**Background**

Rehabilitation clinics teach people to walk again after a stroke or a spinal injury. Today two or three therapists hold the patient up and move the legs by hand. The clinics want a gait rehabilitation exoskeleton walker: a wheeled walker with powered exoskeleton legs that travels over the floor with the patient. One therapist should be able to run a session.

**Goals**

- Fit patients from 1.55 to 1.85 m tall, up to 100 kg, with hips up to 400 mm wide.
- Change all settings between patients within 3 minutes, strapping aside.
- Walk at up to 0.3 m/s. Each hip moves from 15° back to 80° forward, each knee from straight to 80° bent.
- Bear 1,000 N on one foot and 500 N on one hand grip. Catch a patient whose legs give way (1,000 N).
- Give 45 minutes of walking on one charge, with no lead to the wall.

**Constraints**

- Level indoor floors, and ward doors 1,100 mm wide and 2,000 mm high. At most 1,750 mm long with the legs standing, and 230 kg.
- 24 V on board.
- Patient and therapist can each stop all motion. With the power gone, the therapist can still let the patient down.
- The clinics' touch screens mount by VESA 75.
- 25 machines a year. Cost matters moderately: a middle-priced product in its class.
- The maker has the usual shop of a medical equipment builder, with machining, sheet metal, welding, printing, painting and assembly. Outside firms offer casting, moulding, extrusion, forging, textiles, circuit boards and standard drive components.

**Design reasoning**

## What the patient asks of the legs

With usual proportions (thigh 0.245 of height, shank 0.246), the brief's patients need thighs of 380 to 453 mm and shanks of 381 to 455 mm. I give each link 120 mm of travel: 346 to 466 at the thigh, 372 to 490 from knee to ankle.

The ankle axis stands 121 mm above the floor, so a straight leg puts the hip at 839 to 1,077 mm. The lift runs the hip axis from 817 to 1,117 mm, which grounds the shortest leg and clears the longest.

## Who carries the body

This choice sizes everything else. On a knee bent by 30°, the joint lies about 120 mm off the load line, so 1,000 N asks 120 N m for as long as the patient stands. I keep that load out of the joints: the standing foot bears on the floor through a toe roller and a heel pad, and a narrow saddle takes the rest. The drives then only swing the leg.

| Choice | Taken | Rejected, and why |
|---|---|---|
| Catching the patient | Saddle on an arm from behind | Overhead harness: its boom and spreader bar need some 200 mm over a 1.85 m patient and won't pass a 2,000 mm door |
| Hip and knee drive | Coaxial motor and strain wave gear | Push rod on a 60 mm crank: over 120° its lever halves, so 170 N m needs 5.7 kN, at up to 167 mm/s |
| Ankle | Spring | A third drive: 3.3 kg of motor, gear and brake 0.95 m out costs the hip 31 N m |
| Leg length | Motorised, self-locking | Pins at 14 mm steps: joints up to 7 mm off the patient's |

## One drive, four times

A frameless 0.9 N m motor with a 160:1 reducer gives 0.9 × 160 × 0.6 = 86 N m, and 4,250 / 160 = 26.6 rpm, or 159°/s. The reducer allows 229 N m at peak.

At 0.3 m/s a 640 mm stride takes 2.1 s, half of it swing. Bending the knee by 50° in 0.53 s peaks near 148°/s on a smooth curve, so speed is the tight figure. A heavy leg raised high and straight needs about 170 N m, an estimate still to be measured. That is for seconds only. The 2 N m brake on the rotor then holds 2 × 160 = 320 N m. That exceeds the reducer's 229 N m, so its supplier must confirm a momentary limit.

The rotor runs with a 0.6 mm air gap, so the bores for reducer, stator and end shield must share an axis. They step down from 90 to 85 to 82 mm, and all are bored from one face in one set-up.

## Legs that lengthen without rocking

Each link hangs on two hardened 20 mm rods in dry bushes, whose centres lie 73 mm apart. If the rods take the 320 N m that a brake holds, each bends at 160 N m / 785 mm³ = 204 MPa, and a bush sees 2.2 kN on 20 × 25 mm, or 4.4 MPa. The actuator locks at 1,500 N. A lifted foot loaded with 1,000 N, plus some 150 N of leg, stays below that.

The ankle spring gives 2.2 N/mm × 25 mm × 67 mm = 3.7 N m, to hold up a limp foot.

## Reaching the hip from behind

The front stays open for the patient, so everything hangs from a column 0.7 m behind the hip. Saddle load and leg units put about 950 N m on the lift carriages. These stand 155 mm apart on two rails: 3.1 kN each, of 17.8 kN.

The saddle arm is 80 × 40 × 3 steel tube. With 1,000 N at 597 mm the bare tube bends at about 46 MPa at its root. Its gusset ends in a 3 mm tail, so the weld doesn't end at a stiff step.

Each hip block enters its arm as a tenon with two 8 mm dowels, 92 mm apart. The brake's 320 N m gives 3.5 kN a dowel, and 1,000 N at the hip adds 2.2 kN to the front one. On two 3 mm walls that is 118 MPa, of 235. Holes made separately wouldn't line up for two press fits, so arm and block are bolted and reamed together.

A right- and left-hand screw moves both arms, from 380 to 500 mm between link centres.

## Not tipping forward

The trailing castors' axles lie 100 mm behind the hip. Take half of 1,000 N on a grip 320 mm ahead of them and half on the saddle 65 mm ahead: 193 N m, plus 48 for the leg units. Two lead batteries (24.4 kg, 775 mm behind) return 185 N m; drive wheels and gear motors return 98. With all 1,000 N on the two grips it is 320 + 48 = 368 N m; the welded base and column, some 39 kg and 610 mm behind, return 233 more, 516 in all. The cabinet adds to that. 1,000 N on a lifted foot 320 mm ahead of the hip asks 420 + 48 = 468 N m, and more as the leg swings out, so that case has to be reckoned with all weights. Lighter cells would give away useful ballast.

## Pieces for 25 machines a year

A hundred joint drives a year don't repay a mould, and a cast housing would still need every bore machined.

| Pieces | Material | Process, and what it asks |
|---|---|---|
| Base, column, arms | S235 | Sawn, laser-cut or bent, then welded and coated |
| Rail plate | 6061-T6 | Both rail seats routed in one set-up; peelable shims absorb the column's weld distortion |
| Hip blocks, yokes, link heads, guide blocks | 6061-T6 | Milled from plate on both sides |
| Drive housings | 6061-T6 | Milled and bored |
| Rotor shafts | 7075-T6 | Turned |
| Link plates, footplates | 6061-T6 | Laser-cut, anodised |
| Cuff shells | 6061-T6 | Laser-cut, rolled |
| Hood, panels, column cover | 5052-H32 | Laser-cut, folded, coated |
| Guide rods | Hardened shaft steel | Cut from ground stock, tapped in the soft core |
| Drive covers, elbow cups | PA12 | Powder-printed, painted |
| Pads, treads, straps | Foam, rubber, fabric | Cut; cuff straps and belt sewn |

Motors, reducers, brakes, actuators, rails, castors, drive wheels, batteries and controls are bought.

## Cables that follow the lift

One 55 mm hose runs from the cabinet to the left arm. The right leg's leads cross between the arms in a slack bow. Each hip and knee has its own plug, keyed so that they can't be swapped.

Five stop buttons sit in series: one on each armrest, and one each on handset, console and rear panel. They cut the eleven drives; six brakes close and the five actuators lock. Without main power, a key and a small separate battery hold the leg brakes open while the handset lowers the lift.

## Building and servicing it

The base is welded and coated, then gets wheels, lift actuator, electronics and batteries. The cabinet closes, and the rail plate is shimmed before rails and beam go on. Arms, drives and links are built on the bench and hung in the order hip, thigh, knee, shank, foot. Cuffs, armrests, saddle and cables follow.

Batteries slide out sideways once the hood and the battery clamp are off, and the hose stays on its own plate. An arm and its hip block are replaced as a pair.

## Check against the brief

| Target | Verdict |
|---|---|
| 1.55 to 1.85 m; hips 400 mm | Met: link ranges above; about 446 mm clear at the hips |
| Settings in 3 minutes | To be timed: links 20 s, lift 60 s, width 20 turns |
| 0.3 m/s | To be tested with a 640 mm stride: wheels reach 0.64 m/s, but the knee has little speed to spare. Missed with the shorter stride that the brakes allow, reckoned below |
| Joint ranges | Met singly: hip −20 to 90° (100° with armrests at the top notch), knee −5 to 100°. Missed in combination: with the thigh back and long links, the controller stops the knee before the heel meets the cabinet. If the buyer needs both at once, column and cabinet must move back within the 185 mm of length left, which loads the arms more |
| 1,000 N on a foot or caught | Missed on a lifted foot: a pelvic arm's weld sees some 81 MPa, which limits its life, and a 640 mm stride takes the foot beyond what the brakes hold. The ankle then swings 160 mm ahead of the hip and the toe roller 160 + 185 = 345 mm, so 1,000 N there asks 345 N m of the hip's brake, of 320, and it slips. The controller must keep a walking foot within 320 mm of each joint's axis (229 mm if the reducer bears no more), less what the leg's own weight takes. That leaves the ankle at most 320 − 185 = 135 mm ahead and the stride 4 × 135 = 540 mm, at which the same bend of the knee peaks near 148 × 640 / 540 = 175°/s, of 159. Stride, knee bend and brake have to be worked out together. The catch is to be tested: the saddle arm's tube bends at about 46 MPa, so the weld toes decide |
| 500 N on a grip | To be tested: 500 × 218 mm gives 108 MPa in the armrest's bar; its joints need a load test |
| 45 minutes | To be tested: about 27 usable Ah at 30 A give 54 minutes |
| Door | Met: 900 mm over the hip covers at the widest, about 1,045 with the cable loops; 1,605 high |
| 1,750 mm long | Met: about 1,565 |
| 230 kg | To be weighed: budget 180 kg, but the pieces add up to nearer 207, without the thicker arms |
| 24 V, VESA 75 | Met: two 12 V batteries in series; screen holes 75 mm apart |
| Stopping, letting down | To be tested. The saddle goes no lower than 817 − 100 = 717 mm, so the way from there to a wheelchair has to be worked out |
| One therapist | To be tried in a full session |
| Cost | Not costed: bought units and shop hours have to be priced and set against its class |

A pelvic arm's weld sees an estimated 81 MPa with 1,000 N on a lifted foot, which means a limited life, not an endless one. A crack there would drop leg and armrest, so the arm needs a thicker tube, worked out for endless life and proved by repeated loading; it adds weight. A 6 mm wall in the same outline isn't surely enough: it raises the section modulus from 13.1 to 20.9 cm³, which still leaves 81 × 13.1 / 20.9 = 51 MPa at the weld. A taller tube runs into the slide plate's screws, so arm, slide plate and hip block have to be worked out together.

These weak spots stay open:
- The patient stands 36 mm above the floor. Patients must try the step, and may need a ramp.
- The gap in an extending link has no bellows. The link stops at 50 N of extra force and backs off 25 mm. It needs bellows unless that proves harmless to a finger.
- With the lift right up, the 800 mm hose has under 20 mm to spare. It should become longer, and its run be redrawn.

## An arm that tires, a leg that yields

The thicker arms and a stride that the brakes can hold aren't in the model that follows, and it can't be released without them. Nor has the column moved; that waits for the buyer's answer.

design.py (build123d, millimetres) builds the pieces and their assembly, and ends with product, the parts list, where each made piece names the folder of its shop programs. Its other words: bodies: what moves as one, the first standing still; joins: how the copies of a body hold; joints: a tree, each at 0 in the pose drawn; stops: copies that meet at the end of a range; couples: gears, screws, belts and cables; rolls: how it runs on the floor; springs: their two ends; cables: drawn only; order: each copy with the way it comes from, and how far; show: about six seconds of the product at work; along: threaded on before the wire is fixed; carries: the load of its use; yearly: how many are made in a year; spec: the ratings, loads, sizes and flows of such a product; drives: what moves each axis; tools: tool points with their payload; tolerances: datums, sizes and fits that matter, by piece. Part 1 of 5:

FILE: design.py
"""Over-ground gait trainer: two powered legs on a lifting beam, carried by a battery-driven base.

The robot faces -y, the patient's left is +x, and the hip axis lies over y = 0.
"""

import functools
import math
from collections import defaultdict

from build123d import *


X, Y, Z = Vector(1, 0, 0), Vector(0, 1, 0), Vector(0, 0, 1)
SIDES = {"left": 1, "right": -1}

# ---------------------------------------------------------------- sizes

HIP_POSE = {"left": 8, "right": -17}
KNEE_POSE = {"left": 18, "right": 21}
ANKLE_POSE = 9
HIP_RANGE, KNEE_RANGE, ANKLE_SWING = (-20, 100), (-5, 100), 20  # knee and ankle count from the line from knee to ankle
LIFT_RANGE, WIDTH_RANGE, LINK_STROKE = (-90, 210), (-40, 20), 120

# Skeleton
HIP_Z, HIP_LEAN = 907, 5
THIGH_X, THIGH, SHANK = 230, 346, 365
ANKLE_AHEAD, ANKLE_INBOARD, FOOT_INBOARD, SOLE = 72, 12, 76, 85
SHIN = round(math.degrees(math.atan2(ANKLE_AHEAD, SHANK)))  # the line from knee to ankle runs so far ahead of the shank's link

# Base
TUBE_D, TUBE_WALL, TUBE_BEND, TUBE_X, TUBE_Z, TUBE_END = 76.1, 3.2, 150, 355, 153, 165  # EN 10219 tube
AXLE_Y, AXLE_DEPTH, AXLE_HEIGHT, AXLE_WALL, FRAME_TOP = 638, 150, 120, 3, 205
TUBE_Y = AXLE_Y - TUBE_D / 2
FRAME_X, KEEL_T, DECK_T, DECK_SKIRT = 165, 8, 2.5, 55
DECK_Z = FRAME_TOP + DECK_T
JAW_TIP, JAW_ROOT, JAW_BLEND, KEEL_LAND = 3, 7, 12, 4  # a keel's jaws taper, so that their welds run out softly on the tube's wall
HORN_Y, HORN_TOP = (668, 786), 340  # where each keel rises through the deck, beside its upright
DECK_CABLES, GLAND_HOLE, GROMMET_D = [(-110, 1080), (110, 1080)], 20.5, 25
PLUG_T, FLANGE_T = 10, 10
FLANGE_SCREWS = [(x, y) for x in (-19.5, 19.5) for y in (-21, 21)]
CASTOR_ARM, CASTOR_CHAMFER = (70, 145, 20), 3
CASTOR_Y, CASTOR_D, CASTOR_W, CASTOR_TRAIL = 50, 125, 32, 50
CASTOR_H = TUBE_Z - CASTOR_ARM[2] / 2
CASTOR_BOLTS = [(x, y) for x in (-23, 23) for y in (-23, 23)]
WHEEL_D, WHEEL_W, WHEEL_X, WHEEL_Y = 200, 55, 365, 760
GEARBOX, GEARBOX_BOLT, MOTOR_END, FREEWHEEL_Z = (100, 96, 95), 36, 258, 74
WHEEL_SEAT, WHEEL_HUB = WHEEL_X - FRAME_X - KEEL_T - 24, 45  # from the keel to the wheel's hub; the hub's length

# Cabinet
CABINET_X, CABINET_Y, CABINET_Z, PANEL_T, TRIM_H = 315, (655, 1135), (210, 676), 1.5, 12
POST, POST_WAIST, POST_T, POST_H, POST_HOLE, POST_SCREWS_Z = 40, 20, 1.5, 460, 28, (232, 652)
POST_X, POST_Y = CABINET_X - PANEL_T, (CABINET_Y[0] + PANEL_T, 1000, CABINET_Y[1] - PANEL_T)
HOOD_SCREWS_Y = (POST_Y[0] + POST_HOLE, POST_Y[1] - POST_HOLE, POST_Y[2] - POST_HOLE)
PANEL_SCREWS = [(s * (POST_X - POST_HOLE), z) for s in (1, -1) for z in POST_SCREWS_Z]
BATTERY, BATTERY_Y, POLE_AT, KERB, KERB_T, CLAMP_T, CLAMP_SCREW = (197, 165, 170), 875, (78, 65), 20, 3, 1.5, 222
BATTERY_PLAY, BATTERY_STRIP, CLAMP_W, CLAMP_GAP, CLAMP_PAD_T = 3, (150, 14, 4), 56, 7, 10  # a battery's case may be 2 over or under its size
CLAMP_SCREWS = [(s * CLAMP_SCREW, y) for s in (1, -1) for y in (-16, 16)]
PLATE_T, PASSAGE_D, PLATE_PASSAGES = 2, 50, [(-235, 335), (185, 400), (240, 480)]
MODULES = {  # width, height, depth; places (x, z) on the electronics plate
    "Servo drive": ((70, 100, 35), [(80 * k - 200, 585) for k in range(6)]),
    "Computer": ((160, 100, 50), [(-150, 440)]),
    "Actuator driver": ((100, 80, 35), [(10, 440)]),
    "Safety relay": ((45, 100, 70), [(120, 440)]),
    "Contactor": ((55, 70, 60), [(-20, 300)]),
    "Fuse box": ((90, 70, 35), [(-130, 300)]),
    "Drive fuses": ((120, 70, 35), [(110, 280)]),
    "Main fuse": ((60, 40, 30), [(-230, 262)]),
    "Release unit": ((50, 100, 60), [(-262, 450)]),
}
MODULE_EAR = 7
MODULE_SCREWS = {name: [(x, z + s * (size[1] / 2 + MODULE_EAR)) for x, z in spots for s in (1, -1)] for name, (size, spots) in MODULES.items()}
FAN_AT, FAN_PITCH = (0, 590), 71.5  # 80 mm fan
REAR_UNITS = {"Stop button": (-200, 600), "Release key": (-250, 540), "Isolator": (-200, 370), "Charging socket": (-250, 320)}
PANEL_HOLE = 22.3
HOSE_D, HOSE_BORE, HOSE_HOLE, HOSE_SCREW, HOSE_HOOD, HOSE_ARM_Y = 55, 32, 36, 35, (238, 744), 400
HOSE_PLATE_X, HOSE_PLATE_Y, HOSE_PLATE_T, HOSE_PLATE_Z = 280, (686, 796), 3, 640  # the hose stays on the column when the hood comes off

# Column and lift
UPRIGHT, UPRIGHT_WALL, COLUMN_Y, COLUMN_REAR, COLUMN_TOP, CAP_T = (60, 80), 2, 690, 838, 1240, 4
UPRIGHT_X = FRAME_X - UPRIGHT[0] / 2
COVER_SCREWS_Z, COVER_T, SHROUD_SCREWS_Z, SHROUD_SCREW_X, SHROUD_T = (720, 960, 1200), 2, (700, 1220), 95, 1.5
HOSE_PLATE_SCREWS = [COLUMN_Y + UPRIGHT[1] / 2 + y for y in (-22, 22)]
RIVET_HOLE, RIVET_HEAD = 6, 1  # blind rivet nuts M4; what they hold lies on their heads
COVER_X = FRAME_X + RIVET_HEAD
RAIL_H, RAIL_PITCH, RAIL_FLOOR, CARRIAGE_L = 30, 60, 9, 77.5  # profile rail, size 20
CARRIAGE_HOLES = [(a, b) for a in (-18, 18) for b in (-16, 16)]
LIFT_RAIL, LIFT_RAIL_Z, LIFT_CARRIAGES_Z, RAIL_BAR = 550, 965, (830, 985), (30, 6)
LADDER_X, LADDER_Z, LADDER_RUNG, LADDER_T, LADDER_SEAT, SHIM_T = (108, 158), (680, COLUMN_TOP), 45, 12, 2, 1  # the plate that carries both rails
LADDER_SCREWS_Z = [LIFT_RAIL_Z + s * RAIL_PITCH * k for s in (1, -1) for k in (0.5, 2.5, 3.5)]
SHROUD_Y = COLUMN_Y - SHIM_T - LADDER_T
RAIL_Y = SHROUD_Y + LADDER_SEAT
BEAM_T, BEAM_X, BEAM_Z, TONGUE_Z = 20, 290, (875, 1035), 800
BEAM_REAR = RAIL_Y - RAIL_H
BEAM_Y = BEAM_REAR - BEAM_T
LIFT_Y, LIFT_PIN_Z, LIFT_SHUT, TAB_T, LUG_Z, FINGER = 735, 870, 470, 8, (-22, 66), 25  # FINGER: a gap that crushes none
LIFT_FOOT_Z = LIFT_PIN_Z + LIFT_RANGE[0] - LIFT_SHUT
LUG_SCREWS = [(x, LIFT_PIN_Z + z) for x in (28, 52) for z in (-8, 52)]
CONSOLE, CONSOLE_WALL, CONSOLE_Z = (470, 80, 180), 3, 1090
CONSOLE_Y = COLUMN_REAR + COVER_T
CONSOLE_PITCH, CONSOLE_LEAD = 120, -30
CONSOLE_SCREWS = [(x, z) for x in (-CONSOLE_PITCH / 2, CONSOLE_PITCH / 2) for z in (CONSOLE_Z - CONSOLE_PITCH / 2, CONSOLE_Z + CONSOLE_PITCH / 2)]
HANDLE_D, HANDLE_X, HANDLE_Y, HANDLE_Z, HANDLE_BEND = 28, 250, 960, (805, 1150), 56
STAY_D, STAY_PAD, HANDLE_BUSH_D = 18, (48, 6), 14
STAY_L = HANDLE_Y - HANDLE_D / 2 - COLUMN_Y - UPRIGHT[1]
ROCKER_AT = (805, 1110)
HANDSET, HANDSET_STOP_Y, HANDSET_MAGNET, HANDSET_Y, HANDSET_GLAND = (48, 140, 24), -38, (25, 4), 350, (805, 900)
POLE_D, POLE_Y, POLE_BEND, POLE_REACH, POLE_LEAD, SCREEN_Z, SCREEN_TURN = 25, 745, 60, 235, 60, 1515, 47
SOCKET_D, SOCKET_H, SOCKET_FLOOR, SOCKET_PCD = 50, 70, 10, 63
POLE_LUG, POLE_STOP = (10, 24, 6), 19  # width, reach and thickness of the lug; radius of its stop pin
POLE_SWING = 180 - round(math.degrees(math.asin((POLE_LUG[0] / 2 + 3) / POLE_STOP)))
SCREEN, DISPLAY, VESA, TILT_Z, VESA_Z = (258, 162, 18), (222, 130), 75, 20, 41
VESA_SCREWS = [(a * VESA / 2, b * VESA / 2) for a in (1, -1) for b in (1, -1)]

# Pelvic frame
ARM, ARM_WALL, ARM_X, ARM_Z, ARM_FRONT = (40, 80), 3, THIGH_X + 12, 955, 95
ARM_BOLTS_Y, ARM_PINS_Y, ARM_CABLE_Y, TENON_END, TENON_PLAY = (130, 176), (107, 199), 235, 210, 0.3
ARM_PIN_PILOT = 7.5  # arm and hip block come to the bench with their dowel holes at this size
ARM_SOCKET_Y, ARM_SOCKETS_Z, SOCKET_HOLE, SOCKET_PITCH, PLUG_OUT, PLUG_L = 268, {"hip": 17, "knee": -17}, 22.5, 25, 28, 45
PLUGS = {"hip": ("Arm socket", "Drive plug", 100), "knee": ("Knee socket", "Knee plug", 160)}  # degrees from the main key to the coding key
SOCKET_SCREWS = [(a * SOCKET_PITCH / 2, b * SOCKET_PITCH / 2) for a in (1, -1) for b in (1, -1)]
SLIDE_T, SLIDE_CARRIAGE_X, SLIDE_PITCH, GUSSET = 10, 212, 80, (160, 44, 6)
GUSSET_TAPER, GUSSET_TOE, GUSSET_BLEND = 85, 3, 150  # a gusset ends in a low tail, which bends with the tube's wall
SLIDE_Y = BEAM_Y - RAIL_H - SLIDE_T
WIDTH_RAIL, WIDTH_RAIL_X, WIDTH_RAILS_Z = 220, SLIDE_CARRIAGE_X + (sum(WIDTH_RANGE) - SLIDE_PITCH) / 2, (ARM_Z - 65, ARM_Z + 65)
LEAD_D, LEAD, LEAD_Y, LEAD_END, NUT_L = 12, 3, BEAM_Y - 18, 10, 40
BEARING_X, BEARING_T, BEARING_SCREWS_Z, NUT_SCREWS_Z, KNOB_X = BEAM_X - 24, 20, (-20, 20), (-14, 14), BEAM_X + 19
WIDTH_STOPS = [(s * (WIDTH_RAIL_X + a * ((WIDTH_RANGE[1] - WIDTH_RANGE[0] + SLIDE_PITCH + CARRIAGE_L) / 2 + 3)), WIDTH_RAILS_Z[1] - 16) for s in (1, -1) for a in (-1, 1)]
BACK_Y, BACK_Z, STEM, STEM_WALL, STEM_Z, STEM_PLATE_T = -15, 1064, 50, 3, 1020, 10
STEM_SCREWS = [(x, STEM_Z + z) for x in (-24, 24) for z in (-44, 44)]
RIBS_Z = [STEM_Z + s * (STEM + STEM_PLATE_T) / 2 for s in (1, -1)]

# Saddle
SEAT_Z, SEAT_FLANGE_T, SEAT_END, SEAT_PLATE, SEAT_PLATE_T = 845, 12, 215, (74, 92), 8  # the arm is of the pelvic arms' tube
SEAT_SCREWS = [(x, z) for x in (-32, 32) for z in (820, 904)]
SEAT_POST, SEAT_PLAY, SEAT_SOCKET_H, SEAT_SOCKET_WALL, SEAT_SOCKET_SCREWS = (20, 40), 0.4, 60, 12, [(x, z) for x in (-29, 29) for z in (-20, 20)]
SEAT_PLUNGER_Y, SEAT_PLUNGER_Z = SEAT_END - 24, SEAT_Z + (SEAT_PLATE[1] - SEAT_SOCKET_H) / 2
SEAT_DROP, SEAT_STEP, SEAT_H, SEAT_BOLTS_Y, CARRIER_H = 86, 14, 30, (0, 50), 20  # its top lies 72, 86 or 100 under the hip axis, and gives 8 under the patient
SEAT_UNDER = HIP_Z - SEAT_DROP - SEAT_H
SEAT_POST_Y, SEAT_POST_TOP = SEAT_END - SEAT_POST[1] / 2, SEAT_PLUNGER_Z + SEAT_SOCKET_H / 2 + SEAT_STEP

# Joint drive: z runs outward from the reducer's seat, x along the housing's long side
DRIVE_U, DRIVE_V, DRIVE_CORNER = (-62, 86), 66, (8, 20)
DRIVE_X, JOINT_PLATE_T, HOUSING_SHOWN, HOUSING_L, DRIVE_L = 58, 26, 41, 70, 142
COVER_WALL, COVER_INSET, COVER_SCREW_Z = 2.6, 3, 63
COVER_SCREWS = [((DRIVE_U[0], v), -X) for v in (-30, 30)] + [((u, s * DRIVE_V), s * Y) for u in (-30, 55) for s in (1, -1)]
RATIO, REDUCER_D, REDUCER_FLANGE, REDUCER_PCD, REDUCER_T = 160, 90, 115, 102, 9  # hollow strain wave unit 25
OUTPUT_Z, OUTPUT_PCD, INPUT_Z, INPUT_PCD = -21, 57, 33.5, 35.5
STATOR_D, STATOR_Z, ROTOR_BORE = 85, (45, 58), 51  # frameless motor 85 x 13
HUB_TOP, SHIELD_BORE, SHIELD_T, SHIELD_PCD, LEAD_PCD = 60, 82, 10, 90.6, 80
BRAKE_Z, BRAKE_L, BRAKE_PCD, BRAKE_TURN, KEY, KEY_FLOOR, KEY_Z = HOUSING_L + SHIELD_T, 37, 66, 60, 3, 3.2, 92
WAVE_H, LEAD_TURN = 0.9, 30  # the wave washer's working height; where the stator's leads lie, to one side or the other
STANDOFF_L, BOARD_T, BOARD_U, BOARD_V = 50, 1.6, (-29, 72), 45
BOARD_Z, BOARD_CORNER = BRAKE_Z + STANDOFF_L, 4
BOARD_PLUGS = {"bus": (64, -24), "armrest": (56, 12), "thermistor": (57, -12), "sensors": (65, 0)}
MAGNET_Z, SENSE_D, HUB_RECESS = BOARD_Z - 4.5, 3, 38
CODE_Z, CODE_D, CODE_T, CODE_TRACK = BOARD_Z - 6.5, 26, 3, 11  # the rotor's code wheel runs 1.9 under its sensor
OUTPUT_D, HUB_PINS, HUB_OWN, HUB_SINK = 76, (19, -19), (0, 6), 5  # dowels to the link's head; the two screws of the twelve that hold the hub alone
MOUNT_LONG, MOUNT_SHORT = [(72, v) for v in (-50, 0, 50)], [(-33, v) for v in (-56, 56)]
MOUNT_PINS, MOUNT_PIN_D = [(72, v) for v in (-38, 38)], 8  # dowels that take the torque
WELL_Z, PLATE_RECESS = 15, REDUCER_T + 5
GLAND_Z, GLANDS = 26, {"hip": (DRIVE_U[1], 26, X), "knee": (DRIVE_U[0], 33, -X)}
SENSOR_AT = {"hip": (-20, DRIVE_V), "knee": (DRIVE_U[0], 0)}
JUNCTION, JUNCTION_SCREWS_Z, LOOP_D, LOOP_CLIP_V = (14, 8, 42), (16, 33), 13, 25

# Thigh and shank: the origin lies on the joint above, and the link hangs along -z
CORE, SIDE_T, FRONT_T, LINK_FRONT, LINK_REAR = 40, 4, 6, -149, 38
LINK_TOP, HEAD_FOOT, HEAD_HEEL, GUIDE_TOP, GUIDE_Y, NOSE_TOP, LINK_FOOT, SIDE_FRONT = -55, -72, -94, -162, -42, -240, -260, -108
HEAD_POCKET, HEAD_POCKET_D, LUG_Y, STOP_SCREW_Z, STOP_T, STOP_TOP = 7.5, 68, -46, -11, 8, 8
STOP_PINS, STOP_PIN_IN = [(x, -19) for x in (-7, 7)], 16  # dowels behind the stop plate take the blow, and its screw only holds it on
NECK = {"thigh": 0, "shank": 20}  # how much lower than these sizes the link hangs on its head
HEAD_WEB = CORE - 2 * HEAD_POCKET
FRONT_UPPER = [(x, z) for x in (-14, 14) for z in (-66, -99)]
FRONT_LOWER = [(x, -251) for x in (-17.5, 0, 17.5)]
FLAGS, FLAG_D, FLAG_H = {"thigh": (-44, -58), "shank": (1, -46)}, 14, 7  # each meets its sensor 1 degree past full extension
SIDE_UPPER, SIDE_LOWER, SIDE_COVER_T = [*FLAGS.values(), (-2, -84), (-85, -61)], [(-2, -195), (-2, -250), (-85, -250)], 4
SIDE_GROOVES, SIDE_GROOVE = (-14, 14), (8, 1)
BACK_W, BACK_SCREWS_Z, CLIPS_Z = 24, (-87, -211), (-138, -152)  # the strip that closes the link's back
LINK_CLIPS = {"thigh": [(5, CLIPS_Z[0], -1)], "shank": [(4, CLIPS_Z[0], -1), (7, CLIPS_Z[1], 1)]}  # cable, height, outward or inward
ROD_D, ROD_Y, ROD_SEAT, BUSH_D, BUSH_L = 20, (-22, 18), 24, 23, 25
ROD_TOP = GUIDE_TOP + LINK_STROKE
ROD_L = ROD_TOP - LINK_FOOT + ROD_SEAT
ACTUATOR_Y, MOTOR_Y, EYE_D, TOP_PIN_Z, LOW_PIN_Z = -118, -82, 18, -56, -270
YOKE_TOP, YOKE_FOOT, KNEE_STOPS = THIGH + LINK_FOOT, 54.3, (KNEE_RANGE[0] + SHIN - 2, KNEE_RANGE[1] + SHIN + 2.5)
SHANK_FOOT_W, SHANK_FOOT_T, FORK_SCREWS_Y = 66, 32, (13 - ANKLE_AHEAD, -13 - ANKLE_AHEAD)
FORK_TOP = SHANK - NECK["shank"] + LINK_FOOT - SHANK_FOOT_T
UPRIGHT_T, ANKLE_PIN, SHOULDER = 18, 12, (22, 14)
FORK_GAP = UPRIGHT_T + 2.2
FORK_ROOF = SHOULDER[0] * math.sin(math.radians(ANKLE_SWING)) + SHOULDER[1] * math.cos(math.radians(ANKLE_SWING))
SPRING_Y, SPUR_Z, SPRING_D, SPRING_WIRE, SPRING_COILS, SPRING_FREE, SEAT_T = 67, -62, 26, 2.5, 14, 134, 3  # 2.2 N/mm: 3.7 N m holds up a limp foot

# Foot: the origin lies on the ankle axis, moved to the foot's middle
FOOT_W, FOOT_Y, FOOT_T, TREAD_T, FOOT_BAR_T, HEEL_R = 116, (-215, 83), 8, 4, 8, 50
FOOT_TOP = -SOLE - TREAD_T
FOOT_UNDER = FOOT_TOP - FOOT_T
FOOT_SCREWS, UPRIGHT_SCREWS_Y = [(-30, 15), (30, -20), (30, 50)], (-10, 48)
FOOT_STRAPS = {"Toe": (-122, 66, 140), "Instep": (-60, 104, 200)}  # place along the foot, height, length of the ladder strap
HEEL_SCREWS_Y, FOOT_SENSORS_Y = (-12, 16), (-150, 35)
FOOT_STRAP_T, FOOT_STRAP_END, RATCHET_SCREW = 3, 53, 40  # degrees round the strap's arch, from its top
RATCHET, RATCHET_FLOOR, TEETH_W, TEETH_PITCH, TEETH_BEND = (-24, 9), 5, 22, 4, 15
ROLLER_D, ROLLER_L, ROLLER_Y, ROLLER_DROP, ROLLER_CHEEK, ROLLER_WEB, ROLLER_PIN = 20, 76, -185, 14, 11, 3, 8
HEEL_PAD, HEEL_PAD_Y = (40, 15), 40  # with the roller it stands on the floor
ROLLER_SCREWS = [(s * 44, ROLLER_Y + s * 8) for s in (1, -1)]

# Cuffs: radius inside the shell, arc from the saddle, height
# The shells are open. With 60 of tail left, the straps close on a thigh of 690 round, a calf of 560 and a pelvis of 1240.
CUFFS = {"Thigh": (80, (-48, 92), 132), "Shank": (62, (-104, 36), 146), "Back": (148, (-50, 50), 180)}
SHELL_T, SHELL_CORNER, PAD_T, STRAP_T, STRAP_W, STRAP_LAP = 3, 10, 8, 2, 50, 75
BUCKLE, BUCKLE_BAR, BUCKLE_BAR_Y = (10, 58, STRAP_W + 6), 4, 20
CUFF_Z, CUFF_OFF, CUFF_LEAN = {"Thigh": -222, "Shank": -167}, 16, {"Thigh": 0, "Shank": SHIN}  # each is centred on the line between its two joints
SADDLE_T, SADDLE_SCREWS_Y = 10, (-15, 15)
STRAP_Z = [s * (BUCKLE[2] + SADDLE_T + 1) / 2 for s in (-1, 1)]
SHELL_SCREWS = {"Thigh": ((0, 36, 72), [0]), "Shank": ((-45, 0, 24), [0]), "Back": ((-16, 0, 16), [z - BACK_Z for z in RIBS_Z])}  # angles, heights
STRAPS = {"Thigh": ("Thigh strap", STRAP_Z, -62, 850), "Shank": ("Shank strap", STRAP_Z, -62, 720), "Back": ("Pelvic belt", [STEM_Z - BACK_Z], 180, 1390)}  # heights, angle of the buckle, cut length

# Armrest: measured from the hip axis, before the lean
REST_X, REST_Y, REST_SOCKET, REST_POST, REST_R = 260, 46, (66, 56, 97), (47, 38), 9.5
REST_FLOOR, REST_WALL, REST_PLAY, REST_SCREWS_Y = 10, 12, 0.3, (-10, 10)
POST_AT = (REST_SOCKET[0] - REST_POST[0] - REST_PLAY) / 2 - REST_WALL
REST_TOP, PLUNGER_Z, REST_STEP, REST_STEPS, PLUNGER_TRAVEL, PLUNGER_RING = 202, 152, 14, 4, 6, 8
REST_SENSOR_Z, REST_SENSOR = 118, (6.5, 18)  # the post leaves it only at the top notch
REST_RANGE = REST_STEP * (REST_STEPS - 1)
BAR_X, BAR_T, BAR_W, BAR_REAR = 250, 12, 42, 105
GRIP_Y, GRIP_D, GRIP_Z = -191, 30, (22, 155)
BOX, BOX_Y, BOX_WALL, BOX_TOP, BOX_CHAMFER, BOX_LEAD = (60, 86, 40), -322, 4, 5, 3, 32
BOX_SCREWS = [(x, y) for x in (-24, 24) for y in (-37, 37)]
JOYSTICK_SCREWS = [(x, y) for x in (-18, 18) for y in (-18, 18)]
CUP_FLOOR, CUP_Y, CUP_SCREWS_Y, JOYSTICK_H = 6, 20, (-30, 52), 65
BELT_LOOP, BELT_LOOP_SCREWS, EYE_Y = (58, 20, 5), (-37, 37), -95  # length, height and wire of the loop
REST_STOP_Z, REST_STOP_HOLE, REST_STOP_DEPTH = 20, 16.25, 19.5

PITCH = {3: 0.5, 4: 0.7, 5: 0.8, 6: 1, 8: 1.25, 10: 1.5, 12: 1.5, 16: 1, 20: 1.5, 22: 1.5}
CLEAR = {3: 3.4, 4: 4.5, 5: 5.5, 6: 6.6, 8: 9}
CAP_HEAD = {3: 5.5, 4: 7, 5: 8.5, 6: 10, 8: 13, 10: 16}
BUTTON_HEAD = {3: 5.7, 4: 7.6, 5: 9.5, 6: 10.5, 8: 14, 10: 17.5}
CLINCH = {4: (5.4, 7.9), 5: (6.4, 8.7)}  # hole and body of a self-clinching nut
PRESS = 0.02  # reamed under size for a dowel
SINK = 2.24  # an ISO 10642 head, in thread diameters
DRILL_POINT = 0.5 / math.tan(math.radians(59))

# ---------------------------------------------------------------- features

_features = {}


def piece(make):
    """Builds a piece once, and hands it the list of its holes, folds and turned outline for the shop."""

    @functools.cache
    @functools.wraps(make)
    def built(*sizes):
        _features.clear()
        part = make(*sizes)
        part.features = dict(_features)
        return part

    return built


def aim(point, way):
    return Location(Plane(point, z_dir=way))


def ring(pcd, count, z, start=0):
    return [Vector(pcd / 2, 0, z).rotate(Axis.Z, start + 360 * k / count) for k in range(count)]


def swung(y, z, degrees):
    """A point (y, z) turned about X."""
    p = Vector(0, y, z).rotate(Axis.X, degrees)
    return p.Y, p.Z


def pitched(length, pitch=RAIL_PITCH):
    count = int((length - 20) // pitch) + 1
    return [pitch * (k - (count - 1) / 2) for k in range(count)]


def outline(plane, corners):
    """A face through corners (u, v), or (u, v, radius) where they are rounded."""
    face = Face(Wire.make_polygon([Vector(*c[:2]) for c in corners]))
    for radius in {c[2] for c in corners if len(c) > 2}:
        spots = [Vector(*c[:2]) for c in corners if c[2:] == (radius,)]
        face = face.fillet_2d(radius, [v for v in face.vertices() if any((Vector(v) - p).length < 1e-6 for p in spots)])
    return plane * face


def both_sides(half):
    """Corners of an outline that is the same on both sides of u = 0."""
    return half + [(-c[0], *c[1:]) for c in reversed(half)]


def both_faces(half):
    """Corners of a wheel's outline that is the same on both sides of z = 0."""
    return half + [(c[0], -c[1], *c[2:]) for c in reversed(half)]


def oblong(u, v, radius=0):
    return [(a, b, radius)[: 3 if radius else 2] for a, b in ((u[0], v[0]), (u[1], v[0]), (u[1], v[1]), (u[0], v[1]))]


def wide(size, middle=0):
    return middle - size / 2, middle + size / 2


def prism(axis, corners, span, mode=Mode.ADD):
    """Extrudes an outline along X (corners in y, z), Y (in x, z) or Z (in x, y) over span."""
    plane = Plane.YZ.offset(span[0]) if axis == X else Plane.XZ.offset(-span[0]) if axis == Y else Plane.XY.offset(span[0])
    extrude(outline(plane, corners), span[1] - span[0], dir=axis, mode=mode)


def block(x, y, z, radius=0, mode=Mode.ADD):
    prism(Z, oblong(x, y, radius), z, mode)


def rod(start, way, d, length, mode=Mode.ADD):
    add(Solid.make_cylinder(d / 2, length, Plane(start, z_dir=way)), mode=mode)


def turned(corners, mode=Mode.ADD):
    """Revolves an outline (radius, z) about Z."""
    _features.setdefault("turned", corners)
    revolve(outline(Plane.XZ, corners), Axis.Z, mode=mode)


def sleeve(bore, d, z, mode=Mode.ADD):
    turned(oblong((bore / 2, d / 2), z), mode)


def box_section(axis, u, v, wall, span):
    """Rectangular steel tube, with corners of twice its wall."""
    prism(axis, oblong(u, v, 2 * wall), span)
    prism(axis, oblong((u[0] + wall, u[1] - wall), (v[0] + wall, v[1] - wall), wall), span, Mode.SUBTRACT)


def holes(points, way, d, depth, kind="drill", blind=False, sink=0, counterbore=None):
    """Holes in the face that looks along way: drilled, tapped, reamed, or bored to a flat floor (a "seat")."""
    mouth = [(d / 2, 0)]
    if sink:
        mouth = [(sink / 2, 0), (d / 2, (d - sink) / 2)]
    if counterbore:
        mouth = [(counterbore[0] / 2, 0), (counterbore[0] / 2, -counterbore[1]), (d / 2, -counterbore[1])]
    foot = [(d / 2, -depth), (0, -depth - (DRILL_POINT * d if blind and kind != "seat" else 0))]
    if blind and kind == "tap":
        core, deep = d - PITCH[d], depth + 3 * PITCH[d]
        foot = [(d / 2, -depth), (core / 2, -depth), (core / 2, -deep), (0, -deep - DRILL_POINT * core)]
    tool = Solid.revolve(outline(Plane.XZ, [(0, 0), *mouth, *foot]), 360, Axis.Z)
    add([aim(p, way) * tool for p in points], mode=Mode.SUBTRACT)
    for p in points:
        _features.setdefault("holes", []).append(
            dict(at=tuple(Vector(p)), way=tuple(way), d=d, depth=depth, kind=kind, blind=blind, sink=sink, counterbore=counterbore))


def tapped(points, way, m, depth, blind=True):
    holes(points, way, m, depth, "tap", blind)


def cut_outs(points, way, d, depth):
    """Round openings that are cut with the outline."""
    add([Solid.make_cylinder(d / 2, depth, Plane(p, z_dir=-way)) for p in points], mode=Mode.SUBTRACT)


def folded(axis, line, t, radius, span):
    """Sheet t thick along a middle line of right-angled bends with that inner radius, as wide as span."""
    _features["fold"] = dict(axis=tuple(axis), line=line, t=t, radius=radius, span=span)
    points = [Vector(*p) for p in line]
    ways = [(b - a).normalized() for a, b in zip(points, points[1:])]
    lefts = [Z.cross(w) * (t / 2) for w in ways]
    faces = []
    for s in (1, -1):
        bends = [(*tuple(p + (a + b) * s)[:2], radius if a.cross(b).Z * s > 0 else radius + t) for p, a, b in zip(points[1:], lefts, lefts[1:])]
        faces.append([tuple(points[0] + lefts[0] * s)[:2], *bends, tuple(points[-1] + lefts[-1] * s)[:2]])
    prism(axis, faces[0] + faces[1][::-1], span)


def rolled(radius, t, arc, height, corner=0):
    """Sheet rolled about Z, with that inner radius, from arc[0] to arc[1], and its corners rounded."""
    _features["roll"] = dict(radius=radius, t=t, arc=arc, height=height)
    sheet = revolve(outline(Plane.XZ, oblong((radius, radius + t), wide(height))).rotate(Axis.Z, arc[0]), Axis.Z, arc[1] - arc[0])
    if corner:
        fillet([e for e in sheet.edges() if abs(e.length - t) < 0.01], corner)


def band(axis, start, heading, moves, t, width):
    """A strap that lies round Y or Z. Its middle line leaves start by moves: (length, 0) straight on, or (radius, degrees) to the left."""
    here, edges, runs = Pos(*start) * Rot(0, 0, heading), [], []

    def across(place):
        return [(place * Pos(0, s * t / 2)).position for s in (1, -1)]

    edges.append(Edge.make_line(*across(here)))
    for size, turn in moves:
        runs.append((tuple(here.position)[:2], heading, size, turn))
        centre = math.copysign(size, turn)
        places = [here * Pos(0, centre) * Rot(0, 0, k * turn / 2) * Pos(0, -centre) for k in range(3)] if turn else [here, here * Pos(size, 0)]
        edges += [(Edge.make_three_point_arc if turn else Edge.make_line)(*side) for side in zip(*map(across, places))]
        here, heading = places[-1], heading + turn
    edges.append(Edge.make_line(*across(here)))
    _features["band"] = dict(axis=tuple(axis), runs=runs, t=t, width=width)
    extrude((Plane.XZ if axis == Y else Plane.XY).offset(-width / 2) * Face(Wire(edges)), width, dir=-Y if axis == Y else Z)


def run_length(moves):
    return sum(size * abs(math.radians(turn)) if turn else size for size, turn in moves)


def bent_tube(d, wall, corners, radius):
    """Round tube along a line of corners, bent to that radius."""
    path = _bent_path(corners, radius)
    start = Plane(corners[0], z_dir=Vector(corners[1]) - Vector(corners[0]))
    _features["tube"] = dict(d=d, wall=wall, corners=corners, radius=radius)
    sweep(Face(Wire.make_circle(d / 2, start), [Wire.make_circle(d / 2 - wall, start)]), path)


def _bent_path(corners, radius):
    with BuildLine(mode=Mode.PRIVATE) as path:
        FilletPolyline(*corners, radius=radius)
    return path.wire()


def hexagon(af):
    return [tuple(p)[:2] for p in ring(af / math.cos(math.radians(30)), 6, 0)]


# ---------------------------------------------------------------- base and column (one MIG weldment)


@piece
def make_outrigger_tube():
    with BuildPart() as tube:
        bent_tube(TUBE_D, TUBE_WALL, [(TUBE_X, TUBE_END, 0), (TUBE_X, TUBE_Y, 0), (-TUBE_X, TUBE_Y, 0), (-TUBE_X, TUBE_END, 0)], TUBE_BEND)
    return tube.part


@piece
def make_tube_plug():
    with BuildPart() as plug:
        rod((0, 0, 0), -Z, TUBE_D - 2 * TUBE_WALL - 0.1, PLUG_T)
        cut_outs([(0, 0, 0)], Z, 36, PLUG_T)  # vents the tube
        tapped([(x, y, 0) for x, y in FLANGE_SCREWS], Z, 6, PLUG_T, blind=False)
    return plug.part


@piece
def make_axle_beam():
    with BuildPart() as beam:
        box_section(X, wide(AXLE_DEPTH), wide(AXLE_HEIGHT), AXLE_WALL, wide(2 * FRAME_X))
    return beam.part


@piece
def make_keel():
    with BuildPart() as keel:
        rear, low = CABINET_Y[1] - 15, 50
        horn = [(HORN_Y[0], FRAME_TOP), (COLUMN_Y + 10, HORN_TOP, 12), (COLUMN_Y + UPRIGHT[1] - 10, HORN_TOP, 12), (HORN_Y[1], FRAME_TOP)]
        front, tip, root = AXLE_Y - KEEL_LAND, TUBE_D / 2 + JAW_TIP, TUBE_D / 2 + JAW_ROOT
        jaws = [(front, TUBE_Z - root, JAW_BLEND), (TUBE_Y, TUBE_Z - tip), (TUBE_Y, TUBE_Z + tip), (front, TUBE_Z + root, JAW_BLEND)]
        prism(X, [*jaws, (AXLE_Y, FRAME_TOP), *horn, (rear, FRAME_TOP), (rear, FRAME_TOP - 25, 10), (WHEEL_Y + 85, low + 70, 30),
                  (WHEEL_Y + 58, low, 15), (WHEEL_Y - 58, low, 15), (front, low + 30, 10)], wide(KEEL_T))
        for window in ([(815, 187, 8), (815, 158, 8), (850, 140, 8), (1040, 180, 3), (1040, 187, 3)], oblong((656, 706), (105, 185), 10), oblong((720, 772), (158, 187), 8),
                       oblong((704, 756), (225, 315), 12), oblong(wide(46, WHEEL_Y), wide(46, WHEEL_D / 2), 15)):  # to save weight
            prism(X, window, wide(KEEL_T), Mode.SUBTRACT)
        cut_outs([(KEEL_T / 2, TUBE_Y, TUBE_Z)], X, TUBE_D + 0.1, KEEL_T)
        tapped([(KEEL_T / 2, WHEEL_Y + a * GEARBOX_BOLT, WHEEL_D / 2 + b * GEARBOX_BOLT) for a in (1, -1) for b in (1, -1)], X, 8, KEEL_T, blind=False)
    return keel.part


@piece
def make_deck():
    with BuildPart() as deck:
        x, z = POST_X - DECK_T / 2, DECK_Z - DECK_T / 2
        folded(Y, [(-x, DECK_Z - DECK_SKIRT), (-x, z), (x, z), (x, DECK_Z - DECK_SKIRT)], DECK_T, DECK_T, (POST_Y[0], POST_Y[2]))
        for s in (1, -1):
            block(wide(UPRIGHT[0] + 1, s * UPRIGHT_X), wide(UPRIGHT[1] + 1, COLUMN_Y + UPRIGHT[1] / 2), (FRAME_TOP, DECK_Z), 3, Mode.SUBTRACT)
            block(wide(KEEL_T + 1, s * (FRAME_X + KEEL_T / 2)), (HORN_Y[0] - 0.5, HORN_Y[1] + 0.5), (FRAME_TOP, DECK_Z), mode=Mode.SUBTRACT)
        for k in range(-6, 7):
            block(wide(7, 13 * k), (1020, 1110), (FRAME_TOP, DECK_Z), 3, Mode.SUBTRACT)  # air inlet
        cut_outs([(x, y, DECK_Z) for x, y in DECK_CABLES], Z, GLAND_HOLE, DECK_T)
        for s in (1, -1):
            block(wide(130, s * 85), wide(BATTERY[1] - 35, BATTERY_Y), (FRAME_TOP, DECK_Z), 15, Mode.SUBTRACT)  # under the batteries
            block(wide(55, s * 70), (COLUMN_Y - 15, COLUMN_Y + UPRIGHT[1]), (FRAME_TOP, DECK_Z), 10, Mode.SUBTRACT)  # for the welds to the axle beam
        cut_outs([(x, BATTERY_Y + y, DECK_Z) for x, y in CLAMP_SCREWS], Z, CLINCH[5][0], DECK_T)
    return deck.part


@piece
def make_cabinet_post():
    with BuildPart() as post:
        folded(Z, [(POST, POST_T / 2), (POST_T / 2, POST_T / 2), (POST_T / 2, POST)], POST_T, POST_T, (0, POST_H))
        for axis in (X, Y):  # the legs are wide only at their nuts
            prism(axis, [(POST, 42), (POST_WAIST, 64, 10), (POST_WAIST, POST_H - 54, 10), (POST, POST_H - 32)], (0, POST_T), Mode.SUBTRACT)
        cut_outs([(POST_HOLE, 0, z - DECK_Z) for z in POST_SCREWS_Z], -Y, CLINCH[5][0], POST_T)
        cut_outs([(0, POST_HOLE, z - DECK_Z) for z in POST_SCREWS_Z], -X, CLINCH[5][0], POST_T)
    return post.part


@piece
def make_battery_stop():
    with BuildPart() as stop:
        prism(X, [(0, 0), (KERB, 0), (KERB, KERB_T), (KERB_T, KERB_T), (KERB_T, KERB), (0, KERB)], wide(200))
    return stop.part


def upright_nuts(s):
    """The rivet nuts in an upright's outer wall: for the column's cover, and on the left for the hose plate."""
    return [(s * FRAME_X, COLUMN_Y + UPRIGHT[1] / 2, z) for z in COVER_SCREWS_Z] + [(FRAME_X, y, HOSE_PLATE_Z) for y in HOSE_PLATE_SCREWS if s > 0]


@piece
def make_upright(s):
    with BuildPart() as upright:
        box_section(Z, wide(UPRIGHT[0]), wide(UPRIGHT[1]), UPRIGHT_WALL, (FRAME_TOP, COLUMN_TOP - CAP_T))
        front = -UPRIGHT[1] / 2
        holes([(0, front, z) for z in LADDER_SCREWS_Z], -Y, CLEAR[6], UPRIGHT_WALL)
        holes([(x - s * UPRIGHT_X, y - COLUMN_Y + front, z) for x, y, z in upright_nuts(s)], s * X, RIVET_HOLE, UPRIGHT_WALL)
    return upright.part


@piece
def make_rail_bar():  # carries the rail plate's threads inside the upright, and spreads their pull to its corners
    with BuildPart() as bar:
        prism(Y, oblong(wide(RAIL_BAR[0]), wide(max(LADDER_SCREWS_Z) - min(LADDER_SCREWS_Z) + RAIL_PITCH)), (0, RAIL_BAR[1]))
        tapped([(0, 0, z - LIFT_RAIL_Z) for z in LADDER_SCREWS_Z], -Y, 6, RAIL_BAR[1], blind=False)
    return bar.part


@piece
def make_rail_plate():  # both rails' seats and edges are cut in one set-up; shims take up the weldment's twist
    with BuildPart() as plate:
        prism(Y, oblong(wide(2 * LADDER_X[1]), LADDER_Z, 6), (0, LADDER_T))
        prism(Y, oblong(wide(2 * LADDER_X[0]), (LADDER_Z[0] + LADDER_RUNG, LADDER_Z[1] - LADDER_RUNG), 15), (0, LADDER_T), Mode.SUBTRACT)
        for s in (1, -1):
            block(wide(60, s * (UPRIGHT_X + 20)), (0, LADDER_SEAT), LADDER_Z, mode=Mode.SUBTRACT)
            tapped([(s * UPRIGHT_X, LADDER_SEAT, LIFT_RAIL_Z + z) for z in pitched(LIFT_RAIL)], -Y, 5, LADDER_T - LADDER_SEAT, blind=False)
            holes([(s * UPRIGHT_X, LADDER_SEAT, z) for z in LADDER_SCREWS_Z], -Y, 7, LADDER_T - LADDER_SEAT, counterbore=(12, 4))
            tapped([(s * SHROUD_SCREW_X, 0, z) for z in SHROUD_SCREWS_Z], -Y, 4, LADDER_T, blind=False)
    return plate.part


@piece
def make_column_cap():
    with BuildPart() as cap:
        prism(Z, both_sides([(FRAME_X, COLUMN_Y), (FRAME_X, COLUMN_REAR, 5)]), (-CAP_T, 0))
        tapped([p + Y * POLE_Y for p in ring(SOCKET_PCD, 4, 0, 45)], Z, 6, CAP_T, blind=False)
        cut_outs([(0, POLE_Y, 0)], Z, 16, CAP_T)
    return cap.part


@piece
def make_handle_stay():
    with BuildPart() as stay:
        rod((0, 0, 0), Z, STAY_D, STAY_L)
        tapped([(0, 0, STAY_L)], Z, 8, 16)
    return stay.part


@piece
def make_stay_pad():  # spreads the stay's moment to the corners of the upright
    with BuildPart() as pad:
        block(wide(STAY_PAD[0]), wide(STAY_PAD[0]), (0, STAY_PAD[1]), 5)
        cut_outs([(0, 0, STAY_PAD[1])], Z, STAY_D + 0.1, STAY_PAD[1])
    return pad.part


@piece
def make_actuator_foot():
    with BuildPart() as foot:
        height = LIFT_FOOT_Z - DECK_Z
        prism(X, both_sides([(33, 0), (33, 10), (12, height - 14), (12, height + 12, 10)]), wide(TAB_T))
        holes([(TAB_T / 2, 0, height)], X, 10.2, TAB_T)
    return foot.part


@piece
def make_castor_flange():
    with BuildPart() as flange:
        rod((0, 0, 0), Z, TUBE_D, FLANGE_T)
        holes([(x, y, FLANGE_T) for x, y in FLANGE_SCREWS], Z, CLEAR[6], FLANGE_T)
    return flange.part


@piece
def make_castor_arm():
    with BuildPart() as arm:
        w, length, t = CASTOR_ARM
        prism(Z, both_sides([(w / 2, -length, 8), (w / 2, 0)]), wide(t))
        chamfer([e for e in arm.faces().sort_by(Axis.Z)[-1].edges() if e.center().Y < -1], CASTOR_CHAMFER)
        tapped([(x, y + CASTOR_Y - TUBE_END + FLANGE_T, -t / 2) for x, y in CASTOR_BOLTS], -Z, 6, 11)
    return arm.part


# ---------------------------------------------------------------- cabinet and column covers


@piece
def make_hood():
    with BuildPart() as hood:
        x, top = CABINET_X - PANEL_T / 2, CABINET_Z[1]
        folded(Y, [(-x, CABINET_Z[0]), (-x, top - PANEL_T / 2), (x, top - PANEL_T / 2), (x, CABINET_Z[0])], PANEL_T, PANEL_T, CABINET_Y)
        prism(Z, both_sides([(FRAME_X + 0.5, CABINET_Y[0]), (FRAME_X + 0.5, COLUMN_REAR - 20, 3)]), (top - PANEL_T, top), Mode.SUBTRACT)
        for s in (1, -1):
            cut_outs([(s * CABINET_X, y, z) for y in HOOD_SCREWS_Y for z in POST_SCREWS_Z], s * X, CLEAR[5], PANEL_T)
        prism(Z, [(0, CABINET_Y[0]), (HOSE_PLATE_X + 0.5, CABINET_Y[0]), (HOSE_PLATE_X + 0.5, HOSE_PLATE_Y[1] + 0.5), (0, HOSE_PLATE_Y[1] + 0.5)], (top - PANEL_T, top), Mode.SUBTRACT)
    return hood.part


@piece
def make_hose_plate():
    with BuildPart() as plate:
        x, top = COVER_X + HOSE_PLATE_T / 2, CABINET_Z[1]
        folded(Y, [(HOSE_PLATE_X, top - HOSE_PLATE_T / 2), (x, top - HOSE_PLATE_T / 2), (x, HOSE_PLATE_Z - 25)], HOSE_PLATE_T, HOSE_PLATE_T, HOSE_PLATE_Y)
        cut_outs([(COVER_X, y, HOSE_PLATE_Z) for y in HOSE_PLATE_SCREWS], -X, CLEAR[4], HOSE_PLATE_T)
        cut_outs([(*HOSE_HOOD, top)], Z, HOSE_HOLE, HOSE_PLATE_T)
        cut_outs([(HOSE_HOOD[0], HOSE_HOOD[1] + s * HOSE_SCREW, top) for s in (1, -1)], Z, CLINCH[4][0], HOSE_PLATE_T)
    return plate.part


def cabinet_panel():
    """Its face lies on y = 0 and looks along -y; its top is folded in under the hood."""
    z = CABINET_Z[1] - 1.5 * PANEL_T
    folded(X, [(PANEL_T / 2, CABINET_Z[0]), (PANEL_T / 2, z), (30, z)], PANEL_T, PANEL_T, wide(2 * POST_X - 5))
    cut_outs([(x, 0, z) for x, z in PANEL_SCREWS], -Y, CLEAR[5], PANEL_T)


@piece
def make_front_panel():
    with BuildPart() as panel:
        cabinet_panel()
    return panel.part


@piece
def make_front_trim():  # the lid's lip, along the front panel's top
    with BuildPart() as trim:
        prism(Y, oblong(wide(2 * CABINET_X), (-TRIM_H, 0), 1), (-PANEL_T, 0))
    return trim.part


@piece
def make_rear_panel():
    with BuildPart() as panel:
        cabinet_panel()
        cut_outs([(-x, 0, z) for x, z in REAR_UNITS.values()], -Y, PANEL_HOLE, PANEL_T)
        cut_outs([(FAN_AT[0] + a * FAN_PITCH / 2, 0, FAN_AT[1] + b * FAN_PITCH / 2) for a in (1, -1) for b in (1, -1)], -Y, CLEAR[4], PANEL_T)
        for k in range(-4, 5):
            prism(Y, oblong(wide(round(2 * math.sqrt(38**2 - (8 * k) ** 2)), FAN_AT[0]), wide(5, FAN_AT[1] + 8 * k), 2), (0, PANEL_T), Mode.SUBTRACT)
    return panel.part


@piece
def make_electronics_plate():
    with BuildPart() as plate:
        prism(Y, oblong(wide(2 * POST_X - 20), (POST_SCREWS_Z[0] - 12, POST_SCREWS_Z[1] + 12), 6), (0, PLATE_T))
        cut_outs([(x, PLATE_T, z) for x, z in PANEL_SCREWS], Y, CLEAR[5], PLATE_T)
        cut_outs([(x, PLATE_T, z) for x, z in PLATE_PASSAGES], Y, PASSAGE_D, PLATE_T)
        cut_outs([(x, PLATE_T, z) for spots in MODULE_SCREWS.values() for x, z in spots], Y, CLINCH[4][0], PLATE_T)
    return plate.part


@piece
def make_battery_clamp():
    with BuildPart() as clamp:
        x, low, high = BATTERY[0] + BATTERY_PLAY + CLAMP_T / 2, CLAMP_T / 2, BATTERY[2] + CLAMP_GAP + CLAMP_T / 2
        folded(Y, both_sides([(-CLAMP_SCREW - 12, low), (-x, low), (-x, high)]), CLAMP_T, CLAMP_T, wide(CLAMP_W))
        cut_outs([(x, y, CLAMP_T) for x, y in CLAMP_SCREWS], Z, CLEAR[5], CLAMP_T)
    return clamp.part

@piece
def make_battery_pad():  # squeezed by 30%
    with BuildPart() as pad:
        block(wide(2 * BATTERY[0] - 20), wide(CLAMP_W), (-CLAMP_PAD_T, 0))
    return pad.part


@piece
def make_battery_strip():  # squeezed by 25%
    with BuildPart() as strip:
        length, width, t = BATTERY_STRIP
        block(wide(length), wide(width), (0, t))
    return strip.part


@piece
def make_column_cover():
    with BuildPart() as cover:
        x, rear = COVER_X + COVER_T / 2, COLUMN_REAR + COVER_T / 2
        folded(Z, [(-x, COLUMN_Y - 15), (-x, rear), (x, rear), (x, COLUMN_Y - 15)], COVER_T, COVER_T, (CABINET_Z[1] + 1, COLUMN_TOP))
        for s in (1, -1):
            cut_outs([(s * (COVER_X + COVER_T), COLUMN_Y + UPRIGHT[1] / 2, z) for z in COVER_SCREWS_Z], s * X, CLEAR[4], COVER_T)
        prism(X, oblong(wide(12.9, ROCKER_AT[0]), wide(19.2, ROCKER_AT[1])), (COVER_X, COVER_X + COVER_T), Mode.SUBTRACT)
        cut_outs([(-COVER_X, *HANDSET_GLAND)], X, 12.5, COVER_T)  # the handset's lead
        cut_outs([(s * UPRIGHT_X, CONSOLE_Y, z) for s in (1, -1) for z in HANDLE_Z], Y, STAY_D + 2, COVER_T)
        cut_outs([(x, CONSOLE_Y, z) for x, z in CONSOLE_SCREWS], Y, CLEAR[5], COVER_T)
        cut_outs([(0, CONSOLE_Y, CONSOLE_Z + CONSOLE_LEAD)], Y, GROMMET_D + 8, COVER_T)
    return cover.part


@piece
def make_column_shroud():  # its slot is too narrow for a finger, and the lug stops short of both ends
    with BuildPart() as shroud:
        slot = [LIFT_PIN_Z + end + z + math.copysign(FINGER, z) for end, z in zip(LIFT_RANGE, LUG_Z)]
        prism(Y, oblong(wide(2 * (UPRIGHT_X - 12)), (CABINET_Z[1], COLUMN_TOP), 3), (-SHROUD_T, 0))
        prism(Y, oblong(wide(TAB_T + 3), slot, 5), (-SHROUD_T, 0), Mode.SUBTRACT)
        cut_outs([(s * SHROUD_SCREW_X, 0, z) for s in (1, -1) for z in SHROUD_SCREWS_Z], Y, CLEAR[4], SHROUD_T)
    return shroud.part


@piece
def make_console():
    with BuildPart() as console:
        length, depth, height = CONSOLE
        prism(X, oblong((0, depth), wide(height), CONSOLE_WALL), wide(length))
        prism(X, oblong((CONSOLE_WALL, depth - CONSOLE_WALL), wide(height - 2 * CONSOLE_WALL)), wide(length), Mode.SUBTRACT)
        holes([(x, 0, z - CONSOLE_Z) for x, z in CONSOLE_SCREWS], -Y, CLEAR[5], CONSOLE_WALL)
        holes([(s * UPRIGHT_X, 0, HANDLE_Z[1] - CONSOLE_Z) for s in (1, -1)], -Y, STAY_D + 2, depth)
        holes([(0, 0, CONSOLE_LEAD)], -Y, GROMMET_D, CONSOLE_WALL)
        holes([(s * 190, depth, -20) for s in (1, -1)], Y, 22.25, CONSOLE_WALL)  # stop button and key switch
    return console.part


@piece
def make_nut_bar():
    with BuildPart() as bar:
        prism(Y, oblong(wide(CONSOLE_PITCH + 16), wide(16), 4), (0, 5))
        tapped([(x, 0, 0) for x in wide(CONSOLE_PITCH)], -Y, 5, 5, blind=False)
    return bar.part


@piece
def make_console_end():
    with BuildPart() as end:
        inner = CONSOLE[1] - 2 * CONSOLE_WALL - 0.4, CONSOLE[2] - 2 * CONSOLE_WALL - 0.4
        block(wide(CONSOLE[1]), wide(CONSOLE[2]), (0, 5), CONSOLE_WALL)
        chamfer(end.faces().sort_by(Axis.Z)[-1].edges(), 2)
        block(wide(inner[0]), wide(inner[1]), (-12, 0), 2)
        block(wide(inner[0] - 5), wide(inner[1] - 5), (-12, 2), 2, Mode.SUBTRACT)
    return end.part


@piece
def make_handle():
    with BuildPart() as handle:
        half = (HANDLE_Z[1] - HANDLE_Z[0]) / 2
        bent_tube(HANDLE_D, 1.5, [(0, 0, half), (HANDLE_X, 0, half), (HANDLE_X, 0, -half), (0, 0, -half)], HANDLE_BEND)
        holes([(UPRIGHT_X, HANDLE_D / 2, s * half) for s in (1, -1)], Y, HANDLE_BUSH_D, HANDLE_D)
    return handle.part


@piece
def make_handle_bush():  # keeps the screw from crushing the tube
    with BuildPart() as bush:
        sleeve(CLEAR[8], HANDLE_BUSH_D, wide(HANDLE_D))
    return bush.part


@piece
def make_pole_socket():
    with BuildPart() as socket:
        r, body = POLE_D / 2 + 0.1, SOCKET_D / 2
        turned([(8, 0), (39, 0), (39, 7.5), (38.5, 8), (body, 8), (body, SOCKET_H - 1), (body - 1, SOCKET_H), (r + 1, SOCKET_H), (r, SOCKET_H - 1), (r, SOCKET_FLOOR), (8, SOCKET_FLOOR)])
        holes(ring(SOCKET_PCD, 4, 8, 45), Z, CLEAR[6], 8)
        holes([(0, POLE_STOP, SOCKET_H)], Z, 6 - PRESS, 13, "ream", blind=True)
        tapped([(0, body, SOCKET_H - 24)], Y, 6, body - r + 1, blind=False)
    return socket.part


@piece
def make_pole_lug():  # ends the pole's turn before its cable twists
    with BuildPart() as lug:
        w, reach, t = POLE_LUG
        prism(Z, both_sides([(w / 2, 0), (w / 2, -reach, 2)]), (0, t))
        cut_outs([(0, 0, t)], Z, POLE_D, t)
    return lug.part


@piece
def make_screen_pole():
    with BuildPart() as pole:
        height = SCREEN_Z - COLUMN_TOP - SOCKET_FLOOR
        bent_tube(POLE_D, 2, [(0, 0, 0), (0, 0, height), (0, -POLE_REACH, height)], POLE_BEND)
        holes([(0, POLE_LEAD - POLE_REACH, height - POLE_D / 2)], -Z, 12, 6)
    return pole.part


# ---------------------------------------------------------------- lift beam and pelvic frame


@piece
def make_lift_beam():
    with BuildPart() as beam:
        prism(Y, both_sides([(FRAME_X, TONGUE_Z, 10), (FRAME_X, BEAM_Z[0], 20), (BEAM_X, BEAM_Z[0], 10), (BEAM_X, BEAM_Z[1], 10),
                             (70, BEAM_Z[1], 20), (40, STEM_Z + 58, 10)]), (0, BEAM_T))
        for s in (1, -1):  # two windows, too narrow for a hand
            prism(Y, oblong(wide(40, s * 85), (ARM_Z - 42, ARM_Z + 36), 12), (0, BEAM_T), Mode.SUBTRACT)
        holes([(s * UPRIGHT_X + b, 0, z + a) for s in (1, -1) for z in LIFT_CARRIAGES_Z for a, b in CARRIAGE_HOLES], -Y, CLEAR[5], BEAM_T)
        tapped([(s * WIDTH_RAIL_X + x, 0, z) for s in (1, -1) for z in WIDTH_RAILS_Z for x in pitched(WIDTH_RAIL)], -Y, 5, 12)
        tapped([(s * (BEARING_X + BEARING_T / 2), 0, ARM_Z + z) for s in (1, -1) for z in BEARING_SCREWS_Z], -Y, 6, BEAM_T, blind=False)
        holes([(x, 0, z) for x, z in WIDTH_STOPS], -Y, 6 - PRESS, BEAM_T, "ream")
        tapped([(x, 0, z) for x, z in STEM_SCREWS + SEAT_SCREWS + LUG_SCREWS], -Y, 8, BEAM_T, blind=False)
    return beam.part


@piece
def make_lift_lug():
    with BuildPart() as lug:
        reach = LIFT_Y - BEAM_REAR
        folded(Z, [(66, TAB_T / 2), (0, TAB_T / 2), (0, reach + 12)], TAB_T, 1.5 * TAB_T, LUG_Z)
        prism(X, [(reach - 48, LUG_Z[1]), (reach - 16, 12), (reach + 12, 12), (reach + 12, LUG_Z[1])], wide(TAB_T), Mode.SUBTRACT)
        prism(X, [(reach - 48, LUG_Z[0]), (reach - 20, -12), (reach + 12, -12), (reach + 12, LUG_Z[0])], wide(TAB_T), Mode.SUBTRACT)
        holes([(x, TAB_T, z - LIFT_PIN_Z) for x, z in LUG_SCREWS], Y, CLEAR[8], TAB_T)
        holes([(-TAB_T / 2, reach, 0)], -X, 10.2, TAB_T)
    return lug.part


@piece
def make_screw_bearing():
    with BuildPart() as bearing:
        depth = BEAM_Y - LEAD_Y
        prism(Z, both_sides([(28, depth), (28, -11, 3)]), wide(BEARING_T))
        holes([(0, 0, BEARING_T / 2)], Z, 12, BEARING_T, "ream", sink=13)
        holes([(x, -11, 0) for x in BEARING_SCREWS_Z], -Y, CLEAR[6], depth + 11, counterbore=(11, 7))
    return bearing.part


def slide_screws():
    """Where the slide plate is screwed to its four carriages, seen from the outer ones."""
    return [(x + a, z - ARM_Z + b) for z in WIDTH_RAILS_Z for x in (0, -SLIDE_PITCH) for a, b in CARRIAGE_HOLES]


@piece
def make_slide_plate():
    with BuildPart() as plate:
        arm, top = ARM_X - SLIDE_CARRIAGE_X, WIDTH_RAILS_Z[1] - ARM_Z + 24
        prism(Y, both_faces([(-SLIDE_PITCH - 26, top, 6), (arm + 10, top, 6), (arm + 26, ARM[1] / 2 + 6, 6)]), (0, SLIDE_T))
        prism(Y, oblong((-SLIDE_PITCH - 14, -16), wide(74), 12), (0, SLIDE_T), Mode.SUBTRACT)
        prism(Y, oblong(wide(22, arm + 2), wide(56), 10), (0, SLIDE_T), Mode.SUBTRACT)  # vents the arm
        holes([(x, 0, z) for x, z in slide_screws()] + [(0, 0, z) for z in NUT_SCREWS_Z], -Y, CLEAR[5], SLIDE_T)
    return plate.part


@piece
def make_arm_gusset():
    with BuildPart() as gusset:
        length, height, t = GUSSET
        prism(X, [(0, 0), (0, height), (-12, height, 8), (-GUSSET_TAPER, GUSSET_TOE, GUSSET_BLEND), (-length, GUSSET_TOE), (-length, 0)], wide(t))
    return gusset.part


@piece
def make_pelvic_arm():  # its outer wall lies at +x; it is turned over for the right side
    with BuildPart() as arm:
        wall = ARM[0] / 2
        box_section(Y, wide(ARM[0]), wide(ARM[1]), ARM_WALL, (ARM_FRONT, SLIDE_Y))
        holes([(wall, y, 0) for y in ARM_BOLTS_Y], X, 8.2, ARM[0])
        holes([(wall, y, 0) for y in ARM_PINS_Y], X, MOUNT_PIN_D - PRESS, ARM[0], "ream")  # reamed together with the hip block
        holes([(wall, HOSE_ARM_Y, 0)], X, HOSE_HOLE, ARM[0], "seat")
        holes([(-wall, ARM_CABLE_Y, 0)], -X, GROMMET_D, ARM_WALL)
        holes([(wall, HOSE_ARM_Y + s * HOSE_SCREW, 0) for s in (1, -1)], X, RIVET_HOLE, ARM_WALL)
        holes([(wall, ARM_SOCKET_Y, z) for z in ARM_SOCKETS_Z.values()], X, SOCKET_HOLE, ARM_WALL)
        tapped([(wall, ARM_SOCKET_Y + a, z + b) for z in ARM_SOCKETS_Z.values() for a, b in SOCKET_SCREWS], X, 3, ARM_WALL, blind=False)
    return arm.part


def leaned(y, z):
    """A point beside the level arm, seen from the hip unit that leans forward."""
    return swung(y, z + ARM_Z - HIP_Z, -HIP_LEAN)
